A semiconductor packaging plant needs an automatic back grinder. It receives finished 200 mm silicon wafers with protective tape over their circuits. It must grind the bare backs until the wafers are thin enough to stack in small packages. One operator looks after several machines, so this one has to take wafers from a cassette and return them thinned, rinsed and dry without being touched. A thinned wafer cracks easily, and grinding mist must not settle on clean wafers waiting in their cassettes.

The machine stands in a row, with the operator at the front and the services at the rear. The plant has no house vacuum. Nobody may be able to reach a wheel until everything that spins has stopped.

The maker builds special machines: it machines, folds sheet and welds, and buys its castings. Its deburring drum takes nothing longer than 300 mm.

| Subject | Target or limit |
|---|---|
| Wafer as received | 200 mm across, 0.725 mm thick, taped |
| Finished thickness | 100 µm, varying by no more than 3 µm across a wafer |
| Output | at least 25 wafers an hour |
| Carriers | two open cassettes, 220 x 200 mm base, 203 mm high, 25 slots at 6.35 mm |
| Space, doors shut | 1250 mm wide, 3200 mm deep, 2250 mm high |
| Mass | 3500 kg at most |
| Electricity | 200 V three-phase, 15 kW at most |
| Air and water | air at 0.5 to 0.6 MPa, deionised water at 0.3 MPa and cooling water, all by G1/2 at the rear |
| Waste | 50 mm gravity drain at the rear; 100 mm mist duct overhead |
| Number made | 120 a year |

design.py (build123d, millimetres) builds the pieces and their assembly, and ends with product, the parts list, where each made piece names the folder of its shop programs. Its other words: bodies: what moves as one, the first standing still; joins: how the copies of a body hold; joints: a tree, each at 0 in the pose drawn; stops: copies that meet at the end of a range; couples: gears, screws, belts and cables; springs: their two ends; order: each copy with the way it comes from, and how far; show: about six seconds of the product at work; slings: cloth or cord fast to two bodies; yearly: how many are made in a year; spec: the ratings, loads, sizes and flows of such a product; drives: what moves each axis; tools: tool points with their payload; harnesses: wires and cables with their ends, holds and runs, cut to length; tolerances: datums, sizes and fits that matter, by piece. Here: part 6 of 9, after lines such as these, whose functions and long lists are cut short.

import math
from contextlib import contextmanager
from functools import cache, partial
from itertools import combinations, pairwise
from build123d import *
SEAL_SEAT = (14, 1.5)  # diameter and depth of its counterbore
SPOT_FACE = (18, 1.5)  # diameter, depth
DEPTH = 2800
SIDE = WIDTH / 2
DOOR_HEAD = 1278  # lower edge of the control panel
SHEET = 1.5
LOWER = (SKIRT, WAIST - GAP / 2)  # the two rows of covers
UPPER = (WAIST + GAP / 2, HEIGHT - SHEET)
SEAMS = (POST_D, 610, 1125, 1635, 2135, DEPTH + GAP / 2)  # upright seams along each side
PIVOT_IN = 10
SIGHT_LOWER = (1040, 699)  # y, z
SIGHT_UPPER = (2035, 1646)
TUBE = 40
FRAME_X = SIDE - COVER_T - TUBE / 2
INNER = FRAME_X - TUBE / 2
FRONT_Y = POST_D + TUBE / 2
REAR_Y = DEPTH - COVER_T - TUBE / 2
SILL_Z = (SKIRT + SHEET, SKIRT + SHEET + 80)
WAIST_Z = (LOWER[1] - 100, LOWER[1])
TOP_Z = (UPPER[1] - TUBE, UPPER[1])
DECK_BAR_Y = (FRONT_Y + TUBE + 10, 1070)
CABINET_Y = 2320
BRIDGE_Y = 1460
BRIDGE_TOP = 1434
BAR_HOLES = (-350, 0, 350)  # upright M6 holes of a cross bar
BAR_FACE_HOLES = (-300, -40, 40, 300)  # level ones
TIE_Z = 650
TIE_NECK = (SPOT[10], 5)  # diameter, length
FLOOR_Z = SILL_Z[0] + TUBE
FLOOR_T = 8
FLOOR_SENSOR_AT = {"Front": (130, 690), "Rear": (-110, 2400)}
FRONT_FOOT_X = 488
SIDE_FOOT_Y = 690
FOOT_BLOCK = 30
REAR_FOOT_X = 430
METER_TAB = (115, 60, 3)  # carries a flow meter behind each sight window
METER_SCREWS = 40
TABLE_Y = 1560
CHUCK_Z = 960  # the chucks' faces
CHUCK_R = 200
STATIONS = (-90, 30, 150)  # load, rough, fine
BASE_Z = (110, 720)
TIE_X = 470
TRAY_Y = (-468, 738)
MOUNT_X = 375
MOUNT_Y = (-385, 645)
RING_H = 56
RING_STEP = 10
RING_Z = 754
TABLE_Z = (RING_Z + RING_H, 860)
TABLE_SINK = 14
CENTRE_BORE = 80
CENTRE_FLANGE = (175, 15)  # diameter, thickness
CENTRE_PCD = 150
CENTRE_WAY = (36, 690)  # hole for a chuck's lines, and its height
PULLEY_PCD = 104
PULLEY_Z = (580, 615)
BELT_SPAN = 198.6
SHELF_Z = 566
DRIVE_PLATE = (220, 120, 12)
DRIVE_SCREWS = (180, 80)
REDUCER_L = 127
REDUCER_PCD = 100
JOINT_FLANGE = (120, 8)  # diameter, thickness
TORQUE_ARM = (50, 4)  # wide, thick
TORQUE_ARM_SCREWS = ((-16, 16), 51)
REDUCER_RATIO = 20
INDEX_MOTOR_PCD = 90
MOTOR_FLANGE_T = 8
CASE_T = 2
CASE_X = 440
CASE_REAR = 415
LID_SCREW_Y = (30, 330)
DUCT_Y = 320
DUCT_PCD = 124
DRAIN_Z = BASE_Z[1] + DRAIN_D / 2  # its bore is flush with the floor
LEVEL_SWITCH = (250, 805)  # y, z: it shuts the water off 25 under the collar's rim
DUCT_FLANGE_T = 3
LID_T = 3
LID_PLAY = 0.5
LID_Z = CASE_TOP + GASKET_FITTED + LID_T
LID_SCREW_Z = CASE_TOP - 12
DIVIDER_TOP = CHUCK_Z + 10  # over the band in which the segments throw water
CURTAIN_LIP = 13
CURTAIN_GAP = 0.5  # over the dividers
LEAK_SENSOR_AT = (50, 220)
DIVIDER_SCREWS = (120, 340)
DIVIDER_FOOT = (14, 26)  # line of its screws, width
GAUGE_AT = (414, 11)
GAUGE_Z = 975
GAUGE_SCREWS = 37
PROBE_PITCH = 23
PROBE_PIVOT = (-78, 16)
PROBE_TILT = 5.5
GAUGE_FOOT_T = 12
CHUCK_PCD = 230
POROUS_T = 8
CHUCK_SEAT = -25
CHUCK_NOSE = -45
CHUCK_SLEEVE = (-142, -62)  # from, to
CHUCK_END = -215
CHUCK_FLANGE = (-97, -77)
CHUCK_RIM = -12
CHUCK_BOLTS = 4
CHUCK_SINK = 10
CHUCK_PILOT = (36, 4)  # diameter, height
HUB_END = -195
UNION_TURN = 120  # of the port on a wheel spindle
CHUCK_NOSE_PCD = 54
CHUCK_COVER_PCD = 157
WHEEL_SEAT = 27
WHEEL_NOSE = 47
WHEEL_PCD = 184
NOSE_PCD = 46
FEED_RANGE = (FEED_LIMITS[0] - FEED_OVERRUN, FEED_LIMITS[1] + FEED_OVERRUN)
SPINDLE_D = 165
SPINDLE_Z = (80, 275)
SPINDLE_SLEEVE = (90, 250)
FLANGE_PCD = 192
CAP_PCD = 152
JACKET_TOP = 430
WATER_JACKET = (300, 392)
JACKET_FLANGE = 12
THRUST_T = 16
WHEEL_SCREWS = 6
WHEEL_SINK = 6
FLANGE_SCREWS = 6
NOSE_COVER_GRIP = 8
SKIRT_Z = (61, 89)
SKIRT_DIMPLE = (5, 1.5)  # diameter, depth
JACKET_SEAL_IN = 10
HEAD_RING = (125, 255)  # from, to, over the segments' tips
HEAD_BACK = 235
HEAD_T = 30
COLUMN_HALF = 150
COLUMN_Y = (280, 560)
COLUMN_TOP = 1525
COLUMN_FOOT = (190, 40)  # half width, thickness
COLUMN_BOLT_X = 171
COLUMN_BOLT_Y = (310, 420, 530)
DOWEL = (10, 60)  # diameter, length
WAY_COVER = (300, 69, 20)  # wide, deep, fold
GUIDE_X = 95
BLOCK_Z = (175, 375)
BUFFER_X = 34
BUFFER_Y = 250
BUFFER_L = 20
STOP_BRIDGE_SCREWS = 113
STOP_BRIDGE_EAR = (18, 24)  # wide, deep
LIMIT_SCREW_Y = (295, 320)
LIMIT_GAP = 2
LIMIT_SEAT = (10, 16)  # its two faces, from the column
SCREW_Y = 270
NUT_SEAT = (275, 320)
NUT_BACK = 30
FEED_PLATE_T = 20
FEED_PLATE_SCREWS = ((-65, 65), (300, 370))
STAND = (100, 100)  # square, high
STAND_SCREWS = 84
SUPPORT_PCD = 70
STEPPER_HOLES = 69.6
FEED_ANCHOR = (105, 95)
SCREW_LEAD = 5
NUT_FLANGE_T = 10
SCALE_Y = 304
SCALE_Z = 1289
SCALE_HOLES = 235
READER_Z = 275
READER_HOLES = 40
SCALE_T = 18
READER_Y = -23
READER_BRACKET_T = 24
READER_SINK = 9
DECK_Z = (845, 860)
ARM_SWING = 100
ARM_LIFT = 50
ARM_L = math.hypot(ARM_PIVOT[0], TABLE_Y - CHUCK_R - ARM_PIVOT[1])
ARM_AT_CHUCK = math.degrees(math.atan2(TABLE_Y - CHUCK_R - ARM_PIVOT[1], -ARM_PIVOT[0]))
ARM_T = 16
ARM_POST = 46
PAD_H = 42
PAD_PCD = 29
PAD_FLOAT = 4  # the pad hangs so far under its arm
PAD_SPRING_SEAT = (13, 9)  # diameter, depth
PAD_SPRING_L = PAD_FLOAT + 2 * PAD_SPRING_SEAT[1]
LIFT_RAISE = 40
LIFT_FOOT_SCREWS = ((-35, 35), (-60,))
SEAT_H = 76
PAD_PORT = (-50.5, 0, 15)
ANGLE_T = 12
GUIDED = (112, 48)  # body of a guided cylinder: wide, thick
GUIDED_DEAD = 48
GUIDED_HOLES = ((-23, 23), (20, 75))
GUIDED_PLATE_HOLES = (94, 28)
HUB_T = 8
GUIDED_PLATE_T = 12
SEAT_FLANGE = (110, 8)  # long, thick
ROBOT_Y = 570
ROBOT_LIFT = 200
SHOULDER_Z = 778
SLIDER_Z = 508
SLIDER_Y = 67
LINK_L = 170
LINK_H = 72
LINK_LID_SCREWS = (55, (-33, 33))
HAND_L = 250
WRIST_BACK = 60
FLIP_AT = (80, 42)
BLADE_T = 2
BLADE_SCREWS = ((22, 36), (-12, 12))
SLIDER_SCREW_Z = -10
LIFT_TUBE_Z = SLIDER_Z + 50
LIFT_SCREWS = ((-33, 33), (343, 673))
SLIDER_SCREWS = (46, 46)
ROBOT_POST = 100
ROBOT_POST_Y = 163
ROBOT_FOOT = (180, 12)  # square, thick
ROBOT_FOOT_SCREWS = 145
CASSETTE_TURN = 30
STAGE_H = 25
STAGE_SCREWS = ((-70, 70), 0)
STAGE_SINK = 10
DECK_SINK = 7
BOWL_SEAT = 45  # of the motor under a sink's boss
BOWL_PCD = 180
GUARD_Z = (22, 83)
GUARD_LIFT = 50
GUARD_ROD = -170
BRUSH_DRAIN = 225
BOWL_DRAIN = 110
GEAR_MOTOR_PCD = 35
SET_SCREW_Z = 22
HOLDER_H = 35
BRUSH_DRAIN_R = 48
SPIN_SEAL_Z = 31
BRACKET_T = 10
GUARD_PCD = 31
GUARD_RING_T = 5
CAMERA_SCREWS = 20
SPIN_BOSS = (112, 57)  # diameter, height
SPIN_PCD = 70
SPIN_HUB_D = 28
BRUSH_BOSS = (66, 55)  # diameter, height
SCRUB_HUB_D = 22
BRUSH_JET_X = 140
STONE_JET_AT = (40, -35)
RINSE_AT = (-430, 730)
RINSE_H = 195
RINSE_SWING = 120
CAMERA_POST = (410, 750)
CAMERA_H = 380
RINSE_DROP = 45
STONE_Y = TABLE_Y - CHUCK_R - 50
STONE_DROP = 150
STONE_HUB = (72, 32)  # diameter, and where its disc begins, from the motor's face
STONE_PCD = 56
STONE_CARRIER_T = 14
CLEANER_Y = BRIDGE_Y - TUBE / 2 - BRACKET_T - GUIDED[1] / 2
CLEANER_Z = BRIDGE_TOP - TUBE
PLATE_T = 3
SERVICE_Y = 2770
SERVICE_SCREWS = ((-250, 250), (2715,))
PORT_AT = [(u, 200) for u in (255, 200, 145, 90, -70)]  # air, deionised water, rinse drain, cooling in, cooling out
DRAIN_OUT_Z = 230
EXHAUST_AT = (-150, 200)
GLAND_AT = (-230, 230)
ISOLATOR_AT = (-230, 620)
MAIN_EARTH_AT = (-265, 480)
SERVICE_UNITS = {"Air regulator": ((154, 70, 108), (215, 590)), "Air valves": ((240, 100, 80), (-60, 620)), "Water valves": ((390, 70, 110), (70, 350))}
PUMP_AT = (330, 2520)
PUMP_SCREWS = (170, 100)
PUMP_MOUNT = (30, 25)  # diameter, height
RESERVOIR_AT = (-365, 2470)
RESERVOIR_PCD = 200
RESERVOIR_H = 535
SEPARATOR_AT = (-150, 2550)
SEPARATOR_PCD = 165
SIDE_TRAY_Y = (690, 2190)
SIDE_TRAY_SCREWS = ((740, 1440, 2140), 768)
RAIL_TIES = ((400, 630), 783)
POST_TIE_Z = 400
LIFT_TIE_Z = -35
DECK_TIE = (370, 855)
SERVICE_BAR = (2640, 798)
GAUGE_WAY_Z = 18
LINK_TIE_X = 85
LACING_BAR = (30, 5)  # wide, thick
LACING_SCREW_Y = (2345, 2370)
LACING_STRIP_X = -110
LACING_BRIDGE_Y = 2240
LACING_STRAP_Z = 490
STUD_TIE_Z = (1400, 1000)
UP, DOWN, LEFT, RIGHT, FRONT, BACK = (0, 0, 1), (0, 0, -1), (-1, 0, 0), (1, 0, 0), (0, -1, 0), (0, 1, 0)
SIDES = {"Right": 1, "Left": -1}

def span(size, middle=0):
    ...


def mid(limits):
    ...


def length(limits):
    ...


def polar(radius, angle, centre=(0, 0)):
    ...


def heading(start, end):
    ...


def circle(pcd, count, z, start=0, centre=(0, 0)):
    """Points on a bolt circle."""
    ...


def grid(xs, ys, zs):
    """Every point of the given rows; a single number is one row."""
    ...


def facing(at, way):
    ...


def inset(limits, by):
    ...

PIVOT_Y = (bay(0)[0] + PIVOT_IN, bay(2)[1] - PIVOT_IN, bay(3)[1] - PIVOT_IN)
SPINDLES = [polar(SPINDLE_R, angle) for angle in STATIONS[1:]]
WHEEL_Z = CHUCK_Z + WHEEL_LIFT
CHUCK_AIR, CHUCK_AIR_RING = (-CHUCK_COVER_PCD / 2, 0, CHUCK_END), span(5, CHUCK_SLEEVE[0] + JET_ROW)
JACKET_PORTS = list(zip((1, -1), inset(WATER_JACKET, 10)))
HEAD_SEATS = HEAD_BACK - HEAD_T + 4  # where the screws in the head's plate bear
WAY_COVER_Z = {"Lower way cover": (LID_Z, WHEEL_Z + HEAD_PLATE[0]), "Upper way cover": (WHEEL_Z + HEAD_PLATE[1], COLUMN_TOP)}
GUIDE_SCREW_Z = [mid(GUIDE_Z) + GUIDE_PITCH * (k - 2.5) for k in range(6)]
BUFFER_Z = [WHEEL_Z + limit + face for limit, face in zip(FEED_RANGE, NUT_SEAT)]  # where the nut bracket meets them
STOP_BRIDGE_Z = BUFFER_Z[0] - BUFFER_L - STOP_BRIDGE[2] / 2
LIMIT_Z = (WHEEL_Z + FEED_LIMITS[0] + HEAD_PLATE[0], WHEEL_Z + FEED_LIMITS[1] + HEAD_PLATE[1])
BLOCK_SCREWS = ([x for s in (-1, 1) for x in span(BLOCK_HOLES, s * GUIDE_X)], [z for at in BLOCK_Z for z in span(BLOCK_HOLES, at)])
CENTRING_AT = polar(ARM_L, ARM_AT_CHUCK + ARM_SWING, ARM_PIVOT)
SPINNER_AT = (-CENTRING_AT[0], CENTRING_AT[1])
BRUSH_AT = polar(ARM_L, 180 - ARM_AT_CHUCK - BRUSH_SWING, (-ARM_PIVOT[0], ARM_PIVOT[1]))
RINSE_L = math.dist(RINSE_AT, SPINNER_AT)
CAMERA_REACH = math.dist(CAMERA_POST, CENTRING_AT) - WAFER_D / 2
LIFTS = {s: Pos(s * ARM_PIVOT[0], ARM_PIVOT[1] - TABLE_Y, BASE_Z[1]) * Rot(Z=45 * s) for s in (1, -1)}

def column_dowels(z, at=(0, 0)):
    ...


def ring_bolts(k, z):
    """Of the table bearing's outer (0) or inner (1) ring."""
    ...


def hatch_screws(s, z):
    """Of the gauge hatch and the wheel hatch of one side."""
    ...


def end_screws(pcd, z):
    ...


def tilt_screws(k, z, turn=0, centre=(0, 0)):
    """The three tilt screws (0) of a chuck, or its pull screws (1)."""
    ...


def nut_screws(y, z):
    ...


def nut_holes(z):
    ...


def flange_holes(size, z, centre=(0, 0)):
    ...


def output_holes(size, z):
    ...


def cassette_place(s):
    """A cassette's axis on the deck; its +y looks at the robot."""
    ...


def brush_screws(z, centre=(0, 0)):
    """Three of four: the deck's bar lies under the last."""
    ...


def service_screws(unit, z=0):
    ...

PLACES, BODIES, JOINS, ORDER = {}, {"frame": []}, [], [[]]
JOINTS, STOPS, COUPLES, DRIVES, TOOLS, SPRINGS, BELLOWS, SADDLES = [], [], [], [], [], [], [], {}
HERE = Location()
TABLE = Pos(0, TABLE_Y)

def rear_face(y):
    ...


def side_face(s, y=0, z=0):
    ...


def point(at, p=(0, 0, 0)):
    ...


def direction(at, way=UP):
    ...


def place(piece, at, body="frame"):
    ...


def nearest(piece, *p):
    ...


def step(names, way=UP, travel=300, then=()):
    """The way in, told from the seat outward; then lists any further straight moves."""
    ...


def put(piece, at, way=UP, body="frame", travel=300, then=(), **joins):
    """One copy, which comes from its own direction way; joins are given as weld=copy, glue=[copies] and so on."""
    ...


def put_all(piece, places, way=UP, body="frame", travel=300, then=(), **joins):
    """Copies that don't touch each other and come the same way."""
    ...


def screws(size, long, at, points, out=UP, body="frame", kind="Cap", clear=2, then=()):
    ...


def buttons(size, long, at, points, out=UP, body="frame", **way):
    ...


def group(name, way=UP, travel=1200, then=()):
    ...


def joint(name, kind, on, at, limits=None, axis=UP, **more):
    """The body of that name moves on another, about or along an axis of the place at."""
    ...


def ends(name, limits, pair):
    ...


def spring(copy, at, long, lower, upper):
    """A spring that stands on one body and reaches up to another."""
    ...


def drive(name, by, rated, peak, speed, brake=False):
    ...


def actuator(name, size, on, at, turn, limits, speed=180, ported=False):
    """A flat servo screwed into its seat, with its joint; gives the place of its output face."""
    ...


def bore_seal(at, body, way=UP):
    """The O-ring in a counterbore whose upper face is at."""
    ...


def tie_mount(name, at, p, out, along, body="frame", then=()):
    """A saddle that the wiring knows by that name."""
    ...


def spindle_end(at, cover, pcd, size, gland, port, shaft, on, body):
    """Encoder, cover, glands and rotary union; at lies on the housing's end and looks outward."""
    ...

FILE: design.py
def fit_base():
    with group("base"):
        put("Base", TABLE)
        mounts = [TABLE * Pos(p) for p in grid(span(2 * MOUNT_X), MOUNT_Y, 0)]
        with group("drip tray", DOWN, 300):  # TIG welded
            under = TABLE * Pos(Z=BASE_Z[0] - CASE_T)
            put_all("Tray end", [under * Pos(Y=y) for y in inset(TRAY_Y, CASE_T)], weld=put("Drip tray", under))
        put_all("Mount nut", [at * Pos(Z=BASE_Z[0] - CASE_T - 18) for at in mounts], DOWN)
        put_all("Machine mount", mounts, DOWN)
    put("Leak sensor", TABLE * Pos(*LEAK_SENSOR_AT, BASE_Z[0]), travel=700, glue="Drip tray-1")
    at = TABLE * Pos(0, -BELT_SPAN, SHELF_Z)
    motor = at * Pos(Z=-REDUCER_L)
    with group("index drive"):
        put("Drive plate", at)
        _, output, sun = step([place("Reducer case", at), place("Reducer output", at, "index pulley"), place("Reducer input", at, "index rotor")], DOWN)
        for p in circle(REDUCER_PCD, 4, -MOTOR_FLANGE_T, 45):
            screws(6, 20, at, [p], DOWN)
        pair = step([place("Index motor case", motor), place("Index motor shaft", motor, "index rotor")], DOWN)
        JOINS.append([sun, pair[1], "clamp"])
        screws(6, 20, motor, circle(INDEX_MOTOR_PCD, 4, -MOTOR_FLANGE_T, 45), DOWN, clear=110)
        pulley = put("Index pulley", TABLE * Pos(0, -BELT_SPAN, PULLEY_Z[0]), body="index pulley", clamp=output)
    screws(10, 30, at, grid(span(DRIVE_SCREWS[0]), span(DRIVE_SCREWS[1]), DRIVE_PLATE[2]))
    joint("index", "hinge", "frame", TABLE * Pos(Z=RING_Z + RING_H / 2))  # it steps 120 degrees, always forward
    joint("index pulley", "hinge", "frame", at)
    joint("index rotor", "hinge", "frame", motor)
    COUPLES.append({"follows": "index pulley", "drive": "index", "between": [pulley, "Toothed ring-1"], "belt": "Index belt-1"})
    COUPLES.append({"follows": "index rotor", "drive": "index pulley", "ratio": REDUCER_RATIO, "between": [sun, output], "unit": True})
    drive("index", pair, 135, 390, 120)  # 2.39 N m x 20 x 0.94 x 3

    at = TABLE * Pos(Z=BASE_Z[1])
    with group("water case"):  # TIG welded
        floor = put("Case floor", at)
        put("Case collar", at, weld=floor)
        rear = put("Case rear wall", at, weld=floor)
        for s in (1, -1):
            put_all("Weld nut", [TABLE * facing(p, (-s, 0, 0)) for p in grid(s * (CASE_X - CASE_T), LID_SCREW_Y, LID_SCREW_Z)], travel=20, weld=rear)
        put("Case front wall", at, weld=[floor, rear])
        put("Drain spigot", TABLE * facing((0, CASE_REAR, DRAIN_Z), BACK), weld=rear)
    at = TABLE * Pos(Z=RING_Z)
    step([place("Table bearing outer", at), place("Table bearing inner", at, "index")], travel=400)
    screws(12, 60, at, ring_bolts(0, RING_H - RING_STEP - 13))


def fit_chuck(name, angle):
    at = TABLE * Pos(*polar(CHUCK_R, angle), CHUCK_Z) * Rot(Z=angle)
    table = TABLE_Z[1] - CHUCK_Z
    put("Housing seal", at * Pos(Z=mid((table, CHUCK_FLANGE[0]))), body="index")
    with group(name + " spindle"):
        housing = put("Chuck housing", at, body="index")
        put("Tilt plate", at * Pos(Z=CHUCK_FLANGE[0]), DOWN, "index", press=housing)
        put("Chuck sleeve", at, body="index", press=housing)  # shrunk in, and only then lapped to its air gap
        shaft = put("Chuck shaft", at, body=name)
        hub = put("Chuck hub", at, DOWN, name, press=shaft)
        put("Chuck nut", at * facing((0, 0, HUB_END), DOWN), body=name)
        pair = step([place("Chuck stator", at, "index"), place("Chuck rotor", at, name)], DOWN)
        JOINS.extend([[pair[0], housing, "glue"], [pair[1], hub, "glue"]])
        put("Tube fitting", at * facing(CHUCK_AIR, DOWN) * Rot(Z=30), body="index")
        spindle_end(at * Pos(Z=CHUCK_END) * Rot(Y=180), "Chuck cover", CHUCK_COVER_PCD, 4, 12, 0, shaft, "index", name)
    put_all("Tilt screw", [at * Pos(p) for p in tilt_screws(0, table)], body="index")
    screws(8, 40, at, tilt_screws(1, CHUCK_FLANGE[1]), body="index")  # they pull the plate down on both threads of each tilt screw
    bore_seal(at * Pos(Z=CHUCK_NOSE + CHUCK_PILOT[1]), name)
    put("Chuck base", at, body=name)
    screws(6, 20, at, circle(CHUCK_NOSE_PCD, 3, CHUCK_SEAT - CHUCK_SINK), body=name)
    bore_seal(at * Pos(Z=CHUCK_SEAT), name)
    with group(name + " top"):
        face = put("Porous plate", at, body=name, glue=put("Chuck frame", at, body=name))
    screws(6, 25, at, circle(CHUCK_PCD, CHUCK_BOLTS, CHUCK_RIM, 45), body=name)
    if angle != STATIONS[0]:
        put("Wafer", at, body=name, rests=face)
    TOOLS.append({"on": face, "at": point(at), "payload_kg": 0.1})
    joint(name, "hinge", "index", at * Pos(Z=mid(CHUCK_SLEEVE)))
    drive(name, pair, 4.3, 12, 1800)


def fit_table():
    top, under, pulley = (TABLE * Pos(Z=z) for z in (TABLE_Z[1], TABLE_Z[0], PULLEY_Z[0]))
    with group("table"):
        put("Index table", top, body="index")
        put("Centre shaft", under, DOWN, "index")
        screws(10, 35, under, circle(CENTRE_PCD, 3, -CENTRE_FLANGE[1], 90), DOWN, "index")
        for angle in STATIONS:
            put("Cable bush", TABLE * Rot(Z=angle) * facing((CENTRE_BORE / 2 + 2, 0, CENTRE_WAY[1]), RIGHT), body="index", travel=40, press="Centre shaft-1")
        put("Toothed ring", pulley, DOWN, "index")
        step([place("Joint rotor", pulley, "index"), place("Joint body", pulley)], DOWN)
        screws(6, 55, pulley, circle(PULLEY_PCD, 6, -JOINT_FLANGE[1]), DOWN, "index")
    screws(12, 60, top, ring_bolts(1, -TABLE_SINK), body="index", kind="Sealing")
    ORDER[-1].append({"put": [place("Index belt", TABLE * Pos(Z=mid(PULLEY_Z)))], "in_place": "wound"})  # it comes up over the rotary joint, with the drive plate slid in
    shelf = TABLE * Pos(0, -BELT_SPAN, SHELF_Z)
    put("Torque arm", shelf, travel=130, then=[(190, 0, 0), (0, 0, -300), (450, 0, 0)])  # by a hand hole
    screws(6, 16, shelf, grid(*TORQUE_ARM_SCREWS, DRIVE_PLATE[2] + TORQUE_ARM[1]))
    for angle in STATIONS:
        put("Divider", top * Rot(Z=angle + 60), body="index")
        buttons(5, 10, top * Rot(Z=angle + 60), grid(DIVIDER_SCREWS, DIVIDER_FOOT[0], CASE_T), body="index")
    for letter, angle in zip("ABC", STATIONS):
        fit_chuck("chuck " + letter, angle)
    for name, s in (("rough gauge", 1), ("fine gauge", -1)):
        foot, head = (TABLE * Pos(s * GAUGE_AT[0], GAUGE_AT[1], z) * Rot(Z=90 - 90 * s) for z in (BASE_Z[1] + CASE_T, GAUGE_Z))
        with group(name + " post", travel=400):  # TIG welded
            sole = put("Gauge foot", foot)
            put("Gauge post", foot, weld=sole)
        JOINS.append([sole, "Case floor-1", "glue"])  # bedded in adhesive sealant
        screws(8, 30, foot, grid(0, span(2 * GAUGE_SCREWS), GAUGE_FOOT_T), kind="Sealing")
        put("Small grommet", head * facing((CASE_X - GAUGE_AT[0], 0, GAUGE_WAY_Z), RIGHT), travel=20, snap="Case rear wall-1")
        probes = {body: head * Pos(Y=way * s * PROBE_PITCH / 2) for body, way in ((name, 1), (name + " reference", -1))}
        case, *arms = step([place("Gauge head", head), *(place("Gauge probes", at, body) for body, at in probes.items())])
        screws(5, 45, head, grid(0, span(PROBE_PITCH), 36))
        for (body, at), arm in zip(probes.items(), arms):
            joint(body, "hinge", "frame", at * Pos(PROBE_PIVOT[0], 0, PROBE_PIVOT[1]), (0, PROBE_TILT), FRONT)
            drive(body, (case, arm), 0.15, 0.3, 10)
    wall = TABLE * facing((CASE_X, *LEVEL_SWITCH), RIGHT)
    put("Level switch", wall, travel=30)
    put("Switch nut", wall * Pos(Z=-CASE_T - 4), DOWN, travel=16, then=[(0, 120, 0), (0, 0, 300)])
    lid = TABLE * Pos(Z=LID_Z)
    with group("lid", travel=400):  # TIG welded
        sheet = put("Case lid", lid)
        baffles = [put("Baffle", lid * Pos(Z=-LID_T) * Rot(Z=angle + 60), DOWN, weld=sheet) for angle in STATIONS]
        put("Lid gasket", lid * Pos(Z=-LID_T), DOWN, travel=2, glue=sheet)
        for angle, baffle in zip(STATIONS, baffles):
            put("Curtain", TABLE * Pos(Z=DIVIDER_TOP + CURTAIN_GAP + CURTAIN_LIP) * Rot(Z=angle + 60), DOWN, travel=250, clamp=baffle)
    for (side, s), centre in zip(SIDES.items(), SPINDLES):
        put("Gauge hatch", lid * Pos(Z=CASE_T / 2) * Rot(Y=90 - 90 * s), (0, 0, s))
        with group(side.lower() + " wheel hatch", travel=300):  # TIG welded
            put("Splash collar", lid * Pos(*centre, CASE_T), weld=put("Wheel hatch", lid * Pos(*centre)))
        put_all("Thumb screw", [lid * Pos(p) for p in hatch_screws(s, CASE_T)], travel=20)
    for s in (1, -1):
        buttons(5, 10, TABLE, grid(s * (CASE_X + LID_PLAY + LID_T), LID_SCREW_Y, LID_SCREW_Z), (s, 0, 0))

def fit_spindle(stage, at):
    feed, name = stage + " feed", stage + " spindle"
    with group(name, travel=600):
        housing = put("Spindle housing", at, body=feed)
        put("Spindle sleeve", at, body=feed, press=housing)  # shrunk in, and only then lapped to its air gap
        shaft = put("Spindle shaft", at, DOWN, name, 450)
        put("Nose cover", at * Pos(Z=SPINDLE_Z[0]), DOWN, feed)
        screws(5, 16, at, end_screws(CAP_PCD, SPINDLE_Z[0] - NOSE_COVER_GRIP), DOWN, feed)
        put("Thrust disc", at * Pos(Z=SPINDLE_SLEEVE[1]), body=name)
        put("Spindle nut", at * Pos(Z=SPINDLE_SLEEVE[1] + THRUST_T), body=name)
        with group(stage + " jacket", travel=300):
            liner = put("Cooling sleeve", at, body=feed)
            for z, way in zip(inset(WATER_JACKET, -JACKET_SEAL_IN), (DOWN, UP)):
                put("Jacket seal", at * Pos(Z=z), way, feed, 50)
            put("Motor jacket", at, body=feed, press=liner)
        screws(6, 20, at, circle(FLANGE_PCD, 2, SPINDLE_Z[1] + JACKET_FLANGE, 30), body=feed)
        pair = step([place("Spindle stator", at, feed), place("Spindle rotor", at, name)])
        JOINS.extend([[pair[0], liner, "glue"], [pair[1], shaft, "press"]])
        spindle_end(at * Pos(Z=JACKET_TOP), "Spindle cap", CAP_PCD, 5, 20, UNION_TURN, shaft, feed, name)
    screws(8, 50, at, circle(FLANGE_PCD, FLANGE_SCREWS, SPINDLE_Z[1] + JACKET_FLANGE), body=feed)
    for piece, (side, z) in (("Air elbow", (-1, mid(HEAD_RING))), *[("Water elbow", port) for port in JACKET_PORTS]):
        put(piece, at * Location(Plane((0, side * (SPINDLE_D / 2 - SPOT_FACE[1]), z), UP, (0, side, 0))), body=feed, travel=40)
    bore_seal(at * Pos(Z=WHEEL_NOSE + SEAL_SEAT[1]), name, DOWN)
    put("Splash skirt", at, DOWN, feed, 100)
    put("Set screw", at * facing((SPINDLE_D / 2 - SKIRT_DIMPLE[1] + 8, 0, mid(SKIRT_Z)), RIGHT), body=feed, travel=60)
    with group(stage + " wheel", DOWN, 100):
        ring = put("Wheel ring", at, body=name)
        put(stage.capitalize() + " rim", at, DOWN, name, 20, glue=ring)
        put("Wheel mount", at, body=name)
        screws(6, 25, at, circle(WHEEL_PCD, WHEEL_SCREWS, WHEEL_NOSE - WHEEL_SINK), body=name)
    screws(8, 35, at, circle(NOSE_PCD, 4, WHEEL_SEAT, 45), DOWN, name)
    joint(name, "hinge", feed, at * Pos(Z=mid(SPINDLE_SLEEVE)), axis=DOWN)
    drive(name, pair, 10, 15, 42000)  # 4.2 kW from 4000 rpm


def fit_column(stage, centre):
    feed, rotor = stage + " feed", stage + " screw"
    at = TABLE * Pos(*centre)
    head, face, front = at * Pos(Z=WHEEL_Z), COLUMN_Y[0], HEAD_BACK - HEAD_T
    nut = head * Pos(0, SCREW_Y, NUT_SEAT[1])
    put("Column", at, travel=900)
    screws(16, 70, at, grid(span(2 * COLUMN_BOLT_X), COLUMN_BOLT_Y, BASE_Z[1] + COLUMN_FOOT[1]))
    # The column is set true to its chuck and bolted down; then the dowel holes are reamed through foot and base together.
    put_all("Dowel", [at * Pos(p) for p in column_dowels(BASE_Z[1] + COLUMN_FOOT[1] - DOWEL[1])], travel=900, press="Base-1")
    for x in span(2 * GUIDE_X):
        put("Guide rail", at * Pos(x, face), FRONT, travel=60)
        screws(8, 30, at, grid(x, face - 14, GUIDE_SCREW_Z), FRONT)
        put_all("Guide block", [head * Pos(x, face, z) * Rot(Y=180 * (x < 0)) for z in BLOCK_Z], UP if x > 0 else DOWN, feed, 500)
    put("Stop bridge", at * Pos(0, face, STOP_BRIDGE_Z), FRONT, travel=60)
    screws(8, 40, at, grid(span(STOP_BRIDGE_SCREWS), face - STOP_BRIDGE_EAR[1], STOP_BRIDGE_Z), FRONT)
    lower = put_all("Buffer", [at * Pos(p) for p in grid(span(2 * BUFFER_X), BUFFER_Y, BUFFER_Z[0] - BUFFER_L)], travel=60)
    with group(stage + " head", travel=700):
        carriage = put("Head", head, body=feed)
        bracket = put("Nut bracket", nut, BACK, feed)
        screws(6, 80, nut, nut_screws(NUT_BACK, -length(NUT_SEAT) / 2), BACK, feed)
        fit_spindle(stage, head)
    screws(8, 35, head, grid(BLOCK_SCREWS[0], HEAD_SEATS, BLOCK_SCREWS[1]), FRONT, feed)

    top = at * Pos(0, SCREW_Y, COLUMN_TOP + FEED_PLATE_T)
    motor = top * Pos(Z=STAND[1]) * Rot(Y=180)
    screw, ball_nut = step([place("Ball screw", top * Pos(Z=-30), rotor), place("Ball nut", nut, feed)], travel=400)
    screws(6, 20, nut, nut_holes(NUT_FLANGE_T), body=feed)
    with group(stage + " feed bearing", travel=200):
        cap = put("Feed plate", top)
        step([place("Screw support", top), place("Support inner", top, rotor)])
        screws(6, 25, top, circle(SUPPORT_PCD, 4, 12, 45))
        put("Motor stand", top)
        screws(6, 25, top, grid(span(STAND_SCREWS), span(STAND_SCREWS), 7 - FEED_PLATE_T), DOWN)
        upper = put_all("Long buffer", [at * facing(p, DOWN) for p in grid(span(2 * BUFFER_X), BUFFER_Y, COLUMN_TOP)], travel=30)
    screws(8, 35, at, grid(*FEED_PLATE_SCREWS, COLUMN_TOP + FEED_PLATE_T))
    for side, s in SIDES.items():
        tie_mount(f"{stage} {side}", top, (s * FEED_ANCHOR[0], FEED_ANCHOR[1], 0), UP, BACK)
    coupling = put("Coupling", top * Pos(Z=27), body=rotor, clamp=screw)
    pair = step([place("Feed motor case", motor), place("Feed motor shaft", motor, rotor)])
    JOINS.append([coupling, pair[1], "clamp"])
    screws(6, 20, top, grid(span(STEPPER_HOLES), span(STEPPER_HOLES), STAND[1] + 10))

    for (piece, zs), fixed in zip(WAY_COVER_Z.items(), ("Case lid-1", cap)):  # their flanges are self-adhesive
        BELLOWS.append([put(piece, at * Pos(0, face - 1, zs[0]), FRONT, travel=WAY_COVER[1], glue=[fixed, carriage]), "frame", feed])

    scale_at, reader = at * Pos(COLUMN_HALF, SCALE_Y, SCALE_Z), head * Pos(COLUMN_HALF, SCALE_Y, READER_Z)
    step([place("Scale", scale_at), place("Scale reader", reader, feed)], RIGHT, 60)
    screws(4, 25, scale_at, grid(SCALE_T, 0, span(SCALE_HOLES)), RIGHT)
    put("Reader bracket", reader, RIGHT, feed, 60)
    screws(5, 25, head, grid(COLUMN_HALF + READER_BRACKET_T - READER_SINK, front + HEAD_T / 2, span(READER_HOLES, READER_Z)), RIGHT, feed, clear=20)
    screws(4, 16, reader, grid(READER_BRACKET_T, READER_Y, span(READER_HOLES)), RIGHT, feed)
    put_all("Limit bracket", [at * Pos(-COLUMN_HALF, 0, z) for z in LIMIT_Z], LEFT, travel=40)
    screws(5, 25, at, grid(-COLUMN_HALF - LIMIT_SEAT[1], LIMIT_SCREW_Y, LIMIT_Z), LEFT)
    for piece, off in (("Limit sensor", LIMIT_GAP), ("Sensor nut", LIMIT_SEAT[1])):
        put_all(piece, [at * facing(p, LEFT) for p in grid(-COLUMN_HALF - off, front + HEAD_T / 2, LIMIT_Z)], travel=40)
    joint(feed, "slide", "frame", nut, FEED_RANGE)
    for limit, buffers in zip(FEED_RANGE, (lower, upper)):
        ends(feed, [limit], (bracket, buffers[0]))
    joint(rotor, "hinge", "frame", top)
    COUPLES.append({"follows": rotor, "drive": feed, "ratio": -360 / SCREW_LEAD, "between": [screw, ball_nut], "unit": True})
    drive(feed, pair, 2500, 5000, 50, True)  # 2.2 N m running and 4.5 holding, on a lead of 5


def fit_transfer_arm(name, s, parked):
    """It is parked so many degrees from the chuck."""
    lift, swing, floating = name + " lift", name + " swing", name + " pad"
    foot = TABLE * LIFTS[s]
    body = foot * Pos(Z=LIFT_RAISE)
    seat = body * Pos(Z=2 * ARM_LIFT + GUIDED_DEAD + GUIDED_PLATE_T)
    put("Lift stand", foot, travel=400)
    screws(8, 30, foot, grid(*LIFT_FOOT_SCREWS, ANGLE_T), clear=400)
    pair = step([place("Arm cylinder", body), place("Arm slide", body * Pos(Z=ARM_LIFT), lift)], travel=400)
    screws(6, 20, body, grid(GUIDED_HOLES[0], -GUIDED[1] / 2 - ANGLE_T, GUIDED_HOLES[1]), FRONT)
    joint(lift, "slide", "frame", body, (-ARM_LIFT, 0))
    ends(lift, (-ARM_LIFT, 0), pair[::-1])
    drive(lift, pair, 400, 480, 100, True)  # 32 bore at 0.5 and 0.6 MPa; the arm swings only when the end lock holds it up
    put("Swing seat", seat, body=lift)
    screws(6, 16, seat, grid(span(GUIDED_PLATE_HOLES[0]), span(GUIDED_PLATE_HOLES[1]), SEAT_FLANGE[1]), body=lift)
    turn = 90 + s * (ARM_AT_CHUCK + parked - 90 - 45)
    out = actuator(swing, 14, lift, seat * Pos(Z=SEAT_H), turn, sorted((-s * parked, s * (ARM_SWING - parked))), 120)
    arm = out * Pos(Z=ARM_POST)
    pad = arm * Pos(ARM_L, 0, -PAD_FLOAT - PAD_H)
    boss, pocket = pad * Pos(Z=PAD_H), pad * Pos(Z=PAD_H - PAD_SPRING_SEAT[1])
    put("Arm post", out, body=swing)
    with group(name + " arm", travel=200):
        cup = put("Pad cup", pad, body=floating)
        TOOLS.append({"on": put("Porous pad", pad, DOWN, floating, glue=cup), "at": point(pad), "payload_kg": 0.1})
        put("Pad elbow", pad * Pos(PAD_PORT) * Rot(Z=180), body=floating, travel=100)
        spring(put("Pad spring", pocket, body=floating), pocket, PAD_SPRING_L, floating, swing)
        beam = put("Transfer arm", arm, body=swing)
        pins = put_all("Float pin", [boss * Pos(p) for p in circle(PAD_PCD, 3, 0)], body=floating, travel=40)
    screws(5, 70, arm, output_holes(14, ARM_T), body=swing)
    joint(floating, "slide", swing, boss, (0, PAD_FLOAT))
    ends(floating, [0], (pins[0], beam))
    ends(floating, [PAD_FLOAT], (cup, beam))


def door_pivot(s, y, z, down=False):
    """A pivot of a side door, or with y = None of a rear door; its leaf points at the frame."""
    at = Pos(s * (SIDE - PIVOT_IN), y, z) * Rot(Z=90 + 90 * s) if y else Pos(s * FRAME_X, DEPTH - PIVOT_IN, z) * Rot(Z=-90)
    return at * Rot(X=180 * down)


def fit_frame():
    with group("cover frame", travel=2000):  # MIG welded
        sides = []
        for side, s in SIDES.items():
            x = s * FRAME_X
            with group(side.lower() + " frame", (s, 0, 0), 200):
                sill = put("Side sill", Pos(x, 0, SILL_Z[0]))
                put("Foot sleeve", Pos(x, SIDE_FOOT_Y, SILL_Z[0]), weld=sill)
                studs = put_all("Lower stud", [Pos(x, y) * Rot(Z=90 - 90 * s) for y in SEAMS[2:5:2]], weld=sill)
                tabs = [(SIGHT_LOWER, studs[0])]
                waist = put("Waist rail", Pos(x, 0, WAIST_Z[1]), weld=studs)
                front = put("Front upright", Pos(x, FRONT_Y), FRONT, weld=[sill, waist])
                rear = put("Rear upright", Pos(x, REAR_Y), BACK, weld=[sill, waist])
                studs = put_all("Upper stud", [Pos(x, SEAMS[k]) * Rot(Z=90 - 90 * s) for k in (1, 3, 4)], weld=waist)
                bridge = put("Bridge post", Pos(x, BRIDGE_Y), weld=waist)
                top = put("Top rail", Pos(x, 0, TOP_Z[1]), weld=[front, rear, *studs])
                for y, member in zip((*PIVOT_Y, None), (front, *studs[1:], rear)):
                    put("Bottom pivot", door_pivot(s, y, UPPER[0]), LEFT, travel=50, weld=member)
                for spot, stud in (*tabs, (SIGHT_UPPER, studs[2])):
                    put("Meter tab", Pos(s * (INNER - METER_TAB[2] / 2), *spot), (-s, 0, 0), travel=50, weld=stud)
            sides.append(dict(sill=sill, waist=waist, front=front, rear=rear, bridge=bridge, top=top))
            if s > 0:
                bars = [(put(piece, Pos(0, y, z), LEFT, weld=sides[0][member]), member) for piece, y, z, member in (
                    ("Cross bar", FRONT_Y, FLOOR_Z, "front"), ("Cross bar", REAR_Y, FLOOR_Z, "rear"),
                    ("Cross bar", DECK_BAR_Y[1], FLOOR_Z, "sill"), ("Cross bar", CABINET_Y, FLOOR_Z, "sill"),
                    *[("Cross bar", y, DECK_Z[0], "waist") for y in DECK_BAR_Y], ("Cross bar", CABINET_Y, WAIST_Z[1], "waist"),
                    ("Cross bar", BRIDGE_Y, BRIDGE_TOP, "bridge"), *[("Cross bar", y, TOP_Z[1], "top") for y in (FRONT_Y, SEAMS[2], CABINET_Y, REAR_Y)],
                    ("Door bar", FRONT_Y, LOWER[1] - SHEET, "front"), ("Door bar", FRONT_Y, DOOR_HEAD + SHEET + TUBE, "front"), ("Rear rail", REAR_Y, WAIST_Z[1], "rear"),
                    ("Cross bar", *SERVICE_BAR, "waist"), ("Lacing bridge", LACING_BRIDGE_Y, 0, "top"))]
                put("Lacing strip", Pos(LACING_STRIP_X, CABINET_Y), DOWN, travel=50, weld=nearest("Cross bar", 0, CABINET_Y, WAIST_Z[1]))
        JOINS.extend([bar, sides[1][member], "weld"] for bar, member in bars)
        feet = grid(span(2 * FRAME_X), SIDE_FOOT_Y, 0)
        for x, y, (bar, _) in zip((FRONT_FOOT_X, REAR_FOOT_X), (FRONT_Y, REAR_Y), bars):
            pair = grid(span(2 * x), y - (TUBE + FOOT_BLOCK) / 2, 0)
            put_all("Foot block", [Pos(p) * Pos(Z=SILL_Z[0]) for p in pair], FRONT, travel=60, weld=bar)
            feet += pair
        put_all("Foot nut", [Pos(p) * Pos(Z=SILL_Z[0] - 8) for p in feet], DOWN)
        put_all("Levelling foot", [Pos(p) for p in feet], DOWN)
        for side, s in SIDES.items():
            put("Side tray", Pos(s * INNER, mid(SIDE_TRAY_Y)) * Rot(Z=90 - 90 * s), LEFT, travel=60)
            buttons(6, 12, HERE, grid(s * (INNER - SHEET), *SIDE_TRAY_SCREWS), (-s, 0, 0))
            for p in grid(s * TIE_X, SEAMS[2:5:2], TIE_Z):
                put("Tie spacer", facing(p, (s, 0, 0)), DOWN, travel=30, press=nearest("Lower stud", *p))
            for name, y in zip(("cassette", "robot"), RAIL_TIES[0]):
                tie_mount(f"{side} {name} rail", HERE, (s * INNER, y, RAIL_TIES[1]), (-s, 0, 0), BACK)
            for z in STUD_TIE_Z:
                tie_mount(f"{side} stud {z}", HERE, (s * INNER, SEAMS[4], z), (-s, 0, 0), UP)
        left, middle, right = BAR_HOLES
        for name, p, out in (("tower", (left, FRONT_Y, TOP_Z[0]), DOWN), ("computer", (middle, FRONT_Y, TOP_Z[0]), DOWN), ("panel", (right, FRONT_Y, DOOR_HEAD + SHEET + TUBE), UP),
                             ("brush", (left, DECK_BAR_Y[1], DECK_Z[0] - TUBE), DOWN), ("table", (left, CABINET_Y, WAIST_Z[1] - TUBE), DOWN)):
            tie_mount(name, HERE, p, out, RIGHT, then=[(0, 80, 0)])
        put_all("Earth bolt", [facing(p, DOWN) for p in grid((right, left), REAR_Y, TOP_Z[0])], travel=20)
        put("Earth bolt", facing((BAR_FACE_HOLES[-1], SERVICE_BAR[0] + TUBE / 2, SERVICE_BAR[1] - TUBE / 2), BACK), travel=20)
    for s in (1, -1):
        screws(10, 35, HERE, grid(s * (INNER + TIE_NECK[1]), SEAMS[2:5:2], TIE_Z), (s, 0, 0), clear=TUBE)
        for spot in (SIGHT_LOWER, SIGHT_UPPER):
            at = side_face(s, *spot) * Pos(Z=INNER - SIDE)
            put("Flow meter", at)
            buttons(4, 8, at, grid(0, span(METER_SCREWS), -METER_TAB[2]), DOWN)
    put("Front floor", Pos(Z=FLOOR_Z), FRONT, travel=1100)
    screws(6, 16, HERE, grid(BAR_HOLES[::2], (FRONT_Y, DECK_BAR_Y[1]), FLOOR_Z + FLOOR_T))
    put("Rear floor", Pos(Z=FLOOR_Z), BACK, travel=600)
    screws(6, 16, HERE, grid(BAR_HOLES[::2], (CABINET_Y, REAR_Y), FLOOR_Z + FLOOR_T))
    for name, spot in FLOOR_SENSOR_AT.items():
        put(name + " kerb", Pos(Z=FLOOR_Z + FLOOR_T), travel=50, glue=name + " floor-1")
        put("Leak sensor", Pos(*spot, FLOOR_Z + FLOOR_T), travel=50, glue=name + " floor-1")


@contextmanager
def scrubber(name, on, at, sink=None):
    """A gear motor under a wall; at is its face. What is put inside goes on its shaft as one. In a sink, its screws and its shaft are sealed."""
    pair = step([place("Gear motor case", at, on), place("Gear motor shaft", at, name)], direction(at, DOWN), 100)
    screws(4, 12, at, circle(GEAR_MOTOR_PCD, 4, 6, 45), body=on, kind="Sealing" if sink else "Cap")
    if sink:
        put("Brush shaft seal", at * Pos(Z=BRUSH_BOSS[1] - BOWL_SEAT), travel=60, press=sink)
    with group(name + " head", direction(at), 80):
        yield
    put("Set screw", at * facing((SCRUB_HUB_D / 2, 0, SET_SCREW_Z), RIGHT), body=name, travel=60)
    joint(name, "hinge", on, at)
    drive(name, pair, 0.5, 1, 1800)


def fit_stone(at):
    """The stone floats under its hub. Its weight and a spring press it on with 12 N, which asks 0.28 N m of the motor."""
    name, turning = "stone float", "chuck stone"
    top = at * Pos(Z=STONE_HUB[1] + ARM_T + PAD_FLOAT) * Rot(X=180)
    pocket = top * Pos(Z=-PAD_SPRING_SEAT[1])
    with scrubber(turning, "stone lift", at):
        carrier = put("Stone carrier", top, body=name)
        put("Chuck stone", top * Pos(Z=-STONE_CARRIER_T) * Rot(X=180), body=name, travel=40, glue=carrier)
        spring(put("Pad spring", pocket, body=name), pocket, PAD_SPRING_L, name, turning)
        hub = put("Stone hub", at, DOWN, turning, 60)
        pins = put_all("Float pin", [top * Pos(p) for p in circle(STONE_PCD, 3, 0, 60)], body=name, travel=60)
    joint(name, "slide", turning, top, (0, PAD_FLOAT))
    ends(name, [0], (pins[0], hub))
    ends(name, [PAD_FLOAT], (carrier, hub))


def fit_stations():
    deck = Pos(Z=DECK_Z[1])
    under = -length(DECK_Z)
    with group("deck", travel=30, then=[(0, -1150, 0)]):
        put("Deck", deck)
        tie_mount("deck", deck, (*DECK_TIE, under), DOWN, RIGHT)
    screws(6, 16, deck, grid(BAR_HOLES[::2], DECK_BAR_Y, -DECK_SINK))
    for s in (1, -1):
        with group(f"stage {(3 - s) // 2}", travel=100):
            put("Cassette stage", deck * cassette_place(s))
            put("Cassette sensor", deck * cassette_place(s) * facing((0, 0, STAGE_H - 1), DOWN))
            put("Sensor nut", deck * cassette_place(s) * Rot(X=180))
        screws(6, 25, deck * cassette_place(s), grid(*STAGE_SCREWS, STAGE_H - STAGE_SINK))
    out = actuator("centring table", 11, "frame", deck * Pos(*CENTRING_AT), 0, None, 360, ported=True)
    put("Centring table", out, body="centring table", travel=100)
    for p in output_holes(11, HUB_T):
        screws(4, 16, out, [p], body="centring table")

    at = deck * Pos(*SPINNER_AT)
    motor, cylinder = at * Pos(Z=BOWL_SEAT), at * Pos(GUARD_ROD, 0, under)
    with group("spin cleaner", travel=200):
        sink = put("Spinner bowl", at)
        pair = step([place("Spin motor case", motor), place("Spin motor shaft", motor, "spinner")], DOWN)
        screws(5, 20, motor, circle(SPIN_PCD, 4, -MOTOR_FLANGE_T, 45), DOWN)  # with thread sealant
        put("Spin shaft seal", at * Pos(Z=SPIN_BOSS[1]), travel=60, press=sink)
        put("Bowl drain", at * facing((0, BOWL_DRAIN, 0), DOWN))
        with group("spin table", travel=100):
            put("Porous pad", Pos(*SPINNER_AT, CHUCK_Z - POROUS_T), body="spinner", glue=put("Spin table", motor, body="spinner"))
            put("Spin seal", motor * Pos(Z=SPIN_SEAL_Z), DOWN, "spinner", 40)
        put("Set screw", motor * facing((SPIN_HUB_D / 2, 0, SET_SCREW_Z), RIGHT), body="spinner", travel=100, then=[(0, 0, 60)])  # a long ball-end key reaches it over the rim
    screws(5, 25, at, circle(BOWL_PCD, 3, under), DOWN, clear=120)
    joint("spinner", "hinge", "frame", motor)
    drive("spinner", pair, 0.64, 1.9, 18000)
    pair = step([place("Guard cylinder", cylinder), place("Guard rod", cylinder, "splash guard")], DOWN, 150)
    screws(5, 20, cylinder, circle(GUARD_PCD, 2, 9, 45))
    with group("guard", travel=200):
        put("Guard ring", at * Pos(Z=GUARD_Z[1]), body="splash guard", glue=put("Splash guard", at, body="splash guard"))
    buttons(6, 12, at, [(GUARD_ROD, 0, GUARD_Z[1] + GUARD_RING_T)], body="splash guard")
    joint("splash guard", "slide", "frame", cylinder, (0, GUARD_LIFT))
    ends("splash guard", (0, GUARD_LIFT), pair[::-1])
    drive("splash guard", pair, 155, 188, 100)
    out = actuator("rinse arm", 11, "frame", deck * Pos(*RINSE_AT), heading(RINSE_AT, SPINNER_AT) - RINSE_SWING, (0, RINSE_SWING), ported=True)
    hub = put("Rinse hub", out, body="rinse arm", travel=100)
    screws(4, 16, out, output_holes(11, HUB_T), body="rinse arm")
    arm = put("Rinse pipe", out, body="rinse arm", travel=100, glue=hub)
    put("Rinse nozzle", out * Pos(RINSE_L, 0, RINSE_H - RINSE_DROP), DOWN, "rinse arm", 30, clamp=arm)

    at = deck * Pos(*BRUSH_AT)
    with group("brush", travel=200):
        cup = put("Brush cup", at)
        put("Cup drain", at * facing((*polar(BRUSH_DRAIN_R, BRUSH_DRAIN), 0), DOWN))
        with scrubber("tape brush", "frame", at * Pos(Z=BOWL_SEAT), cup):
            holder = put("Scrub holder", at * Pos(Z=BOWL_SEAT), body="tape brush")
        put("Tape brush", at * Pos(Z=BOWL_SEAT + HOLDER_H), body="tape brush", travel=40, glue=holder)  # it lifts off its glued pad
    screws(5, 25, at, brush_screws(under), DOWN, clear=120)
    put("Brush jet", at * Pos(BRUSH_JET_X) * Rot(Z=180), travel=100)
    put("Tube fitting", at * facing((BRUSH_JET_X, 0, under), DOWN), travel=120)

    bar, body = Pos(0, BRIDGE_Y - TUBE / 2), Pos(0, CLEANER_Y, CLEANER_Z) * Rot(X=180)
    arm = Pos(0, CLEANER_Y, CLEANER_Z - STONE_DROP - GUIDED_DEAD - GUIDED_PLATE_T)
    with group("chuck cleaner", FRONT, 300):
        put("Cleaner plate", bar)
        pair = step([place("Cleaner cylinder", body), place("Cleaner slide", body, "stone lift")], FRONT)
        screws(6, 20, body, grid(GUIDED_HOLES[0], -GUIDED[1] / 2 - BRACKET_T, GUIDED_HOLES[1]), FRONT)
        put("Cleaner arm", arm, DOWN, "stone lift")
        screws(6, 20, arm, grid(span(GUIDED_PLATE_HOLES[0]), span(GUIDED_PLATE_HOLES[1]), -BRACKET_T), DOWN, "stone lift")
        put("Tube fitting", arm * Pos(*STONE_JET_AT), body="stone lift")
        put("Stone jet", arm * Pos(*STONE_JET_AT, -BRACKET_T) * Rot(Z=heading(STONE_JET_AT, (0, STONE_Y - CLEANER_Y))) * Rot(X=180), body="stone lift")
        fit_stone(arm * Pos(0, STONE_Y - CLEANER_Y) * Rot(X=180))
    screws(6, 16, bar, grid(BAR_FACE_HOLES[1:3], -BRACKET_T, BRIDGE_TOP - TUBE / 2), FRONT)
    joint("stone lift", "slide", "frame", arm, (-STONE_DROP, 0))
    ends("stone lift", (-STONE_DROP, 0), pair[::-1])
    drive("stone lift", pair, 300, 360, 150, True)  # the end lock holds it up without air


def fit_camera():
    at = Pos(*CAMERA_POST, DECK_Z[1]) * Rot(Z=heading(CAMERA_POST, CENTRING_AT))
    put("Camera post", at, travel=100)
    screws(8, 30, at, [(0, 0, -length(DECK_Z))], DOWN, clear=120)
    put("Camera arm", at * Pos(Z=CAMERA_H), travel=100)
    screws(8, 25, at, [(0, 0, CAMERA_H + BRACKET_T)])
    put("Camera", at * Pos(CAMERA_REACH, 0, CAMERA_H), DOWN, travel=50)
    screws(4, 16, at, grid(CAMERA_REACH, span(CAMERA_SCREWS), CAMERA_H + BRACKET_T))


def fit_robot():
    axis = Pos(0, ROBOT_Y)
    foot, slider = axis * Pos(0, ROBOT_POST_Y, FLOOR_Z + FLOOR_T), axis * Pos(Z=SLIDER_Z)
    with group("robot column", travel=900):
        put("Robot post", axis * Pos(0, ROBOT_POST_Y), weld=put("Robot foot", foot))
        pair = step([place("Lift actuator", axis), place("Lift slider", slider, "robot lift")], FRONT)
        screws(6, 20, axis, grid(LIFT_SCREWS[0], SLIDER_Y + 34, LIFT_SCREWS[1]), FRONT)
        put("Lift bracket", slider, FRONT, "robot lift")
        screws(6, 20, slider, grid(span(SLIDER_SCREWS[0]), SLIDER_Y - ANGLE_T, span(SLIDER_SCREWS[1], SLIDER_SCREW_Z)), FRONT, "robot lift")
        tie_mount("robot lift", slider, (0, SLIDER_Y - ANGLE_T, LIFT_TIE_Z), FRONT, UP, "robot lift")
        tie_mount("robot post", axis, (ROBOT_POST / 2, ROBOT_POST_Y, POST_TIE_Z), RIGHT, UP)
        put("Lift tube", axis * Pos(Z=LIFT_TUBE_Z), body="robot lift")
        screws(5, 20, axis, flange_holes(14, LIFT_TUBE_Z - ANGLE_T), DOWN, "robot lift")
    screws(8, 20, foot, grid(span(ROBOT_FOOT_SCREWS), span(ROBOT_FOOT_SCREWS), ROBOT_FOOT[1]))
    joint("robot lift", "slide", "frame", slider, span(ROBOT_LIFT))
    ends("robot lift", span(ROBOT_LIFT), pair[::-1])
    drive("robot lift", pair, 360, 1070, 300, True)  # 0.64 N m on a lead of 10


def link_angle(reach):
    """Between the upper arm and the hand's line, when the wrist is so far out along that line."""
    return math.degrees(math.acos(reach / (2 * LINK_L)))


def fit_robot_arm():
    fold = link_angle(-WRIST_BACK)
    out = actuator("shoulder", 14, "robot lift", Pos(0, ROBOT_Y, SHOULDER_Z), CASSETTE_TURN - 90 + fold, (-170, 230))
    for piece, body, following, turn, limits in (("Upper arm", "shoulder", "elbow", -2 * fold, (-60, 100)), ("Forearm", "elbow", "wrist", fold, (-170, 170))):  # the elbow's limits keep the wrist off the centring table
        put(piece, out, body=body, travel=100)
        screws(5, 16, out, output_holes(14, HUB_T), body=body)
        tie_mount(body, out, (LINK_TIE_X, 0, HUB_T), UP, RIGHT, body)
        link, out = out, actuator(following, 14, body, out * Pos(LINK_L, 0, LINK_H), turn, limits)
        put("Link lid", link * Pos(Z=LINK_H), body=body, travel=100)
        buttons(4, 8, link, grid(*LINK_LID_SCREWS, LINK_H + SHEET), body=body)
    put("Wrist block", out, body="wrist", travel=100)
    screws(5, 16, out, output_holes(14, HUB_T), body="wrist")
    flip = actuator("blade flip", 11, "wrist", out * Pos(FLIP_AT[0], 0, FLIP_AT[1]) * Rot(Y=90), 0, (0, 180), ported=True)
    hand = flip * Rot(Y=-90)
    put("Blade holder", hand, RIGHT, "blade flip", 50)
    screws(4, 16, flip, output_holes(11, HUB_T), body="blade flip")
    with group("blade", travel=50):
        blade = put("Blade", hand, body="blade flip")
        put("Blade film", hand, DOWN, "blade flip", glue=blade)
    TOOLS.append({"on": blade, "at": point(out, (HAND_L, 0, FLIP_AT[1])), "payload_kg": 0.1})
    screws(3, 8, hand, grid(*BLADE_SCREWS, BLADE_T / 2), body="blade flip")


def fit_services():
    floor = Pos(Z=FLOOR_Z + FLOOR_T)
    pump = floor * Pos(*PUMP_AT, PUMP_MOUNT[1])
    put_all("Pump mount", [pump * Pos(p) for p in grid(span(PUMP_SCREWS[0]), span(PUMP_SCREWS[1]), -PUMP_MOUNT[1])], travel=50)
    step([place("Vacuum pump", pump), place("Air reservoir", floor * Pos(*RESERVOIR_AT))], UP, 50, [(0, 600, 0)])
    screws(8, 20, pump, grid(span(PUMP_SCREWS[0]), span(PUMP_SCREWS[1]), 10))
    screws(6, 12, floor, circle(RESERVOIR_PCD, 3, 4, 0, RESERVOIR_AT))
    put("Air distributor", floor * Pos(*RESERVOIR_AT, RESERVOIR_H), travel=30)
    put("Water separator", floor * Pos(*SEPARATOR_AT), travel=50, then=[(0, 600, 0)])
    screws(6, 12, floor, circle(SEPARATOR_PCD, 3, 4, 60, SEPARATOR_AT), clear=400, then=[(0, 400, 0)])
    put("Lacing bar", HERE, travel=10, then=[(0, 900, 0)])
    screws(6, 12, floor, grid(0, LACING_SCREW_Y, LACING_BAR[1]))
    hose = place("Drain hose", HERE)
    put("Hose clip", rear_face(TABLE_Y + CASE_REAR + 40) * Pos(0, DRAIN_Z), travel=60, clamp=hose)
    at = rear_face(SERVICE_Y)
    with group("services", UP, 25, [(0, 300, 0)]):
        panel = put("Service panel", at)
        put("Drain spigot", at * Pos(0, DRAIN_OUT_Z, -32), weld=panel, press=hose)
        put("Hose clip", at * Pos(0, DRAIN_OUT_Z, -20), DOWN, travel=150, clamp=hose)
        put("Lacing strap", Pos(0, SERVICE_Y - PLATE_T, LACING_STRAP_Z), FRONT, weld=panel)
        for piece, nut, places in (("Service port", "Port nut", PORT_AT), ("Mains gland", "Gland nut", [GLAND_AT]), ("Exhaust port", "Gland nut", [EXHAUST_AT])):
            put_all(piece, [at * Pos(*p) for p in places])
            put_all(nut, [at * Pos(*p, -PLATE_T - 6) for p in places], DOWN)
        body, knob = step([place("Isolator", at * Pos(*ISOLATOR_AT)), place("Isolator knob", at * Pos(*ISOLATOR_AT), "isolator")], BACK)
        put("Control nut", at * Pos(*ISOLATOR_AT, -PLATE_T - 6), DOWN)
        put("Isolator contacts", at * Pos(*ISOLATOR_AT), DOWN, clamp=body)
        for k in (4, 5):
            put("Cooling fork", at * Pos(*PORT_AT[k - 1], -25) * Rot(Y=180), travel=30, clamp=f"Service port-{k}")  # push-in collet
        put("Earth bolt", at * facing((*MAIN_EARTH_AT, -PLATE_T), DOWN))
        for unit, (_, spot) in SERVICE_UNITS.items():
            put(unit, at * Pos(*spot, -PLATE_T), DOWN)
            buttons(6, 12, at, service_screws(unit))
    screws(6, 12, floor, grid(*SERVICE_SCREWS, PLATE_T), clear=32, then=[(0, -30, 0)])
    ORDER[-1].append({"put": [hose], "in_place": "threaded"})
    JOINS.append([hose, "Drain spigot-1", "press"])
    joint("isolator", "hinge", "frame", at * Pos(*ISOLATOR_AT), (0, 90), holds_by=[knob, body])
    duct = TABLE * Pos(0, DUCT_Y, LID_Z)
    with group("duct"):
        put("Mist duct", duct, weld=put("Duct flange", duct))
    buttons(5, 10, duct, circle(DUCT_PCD, 3, DUCT_FLANGE_T))
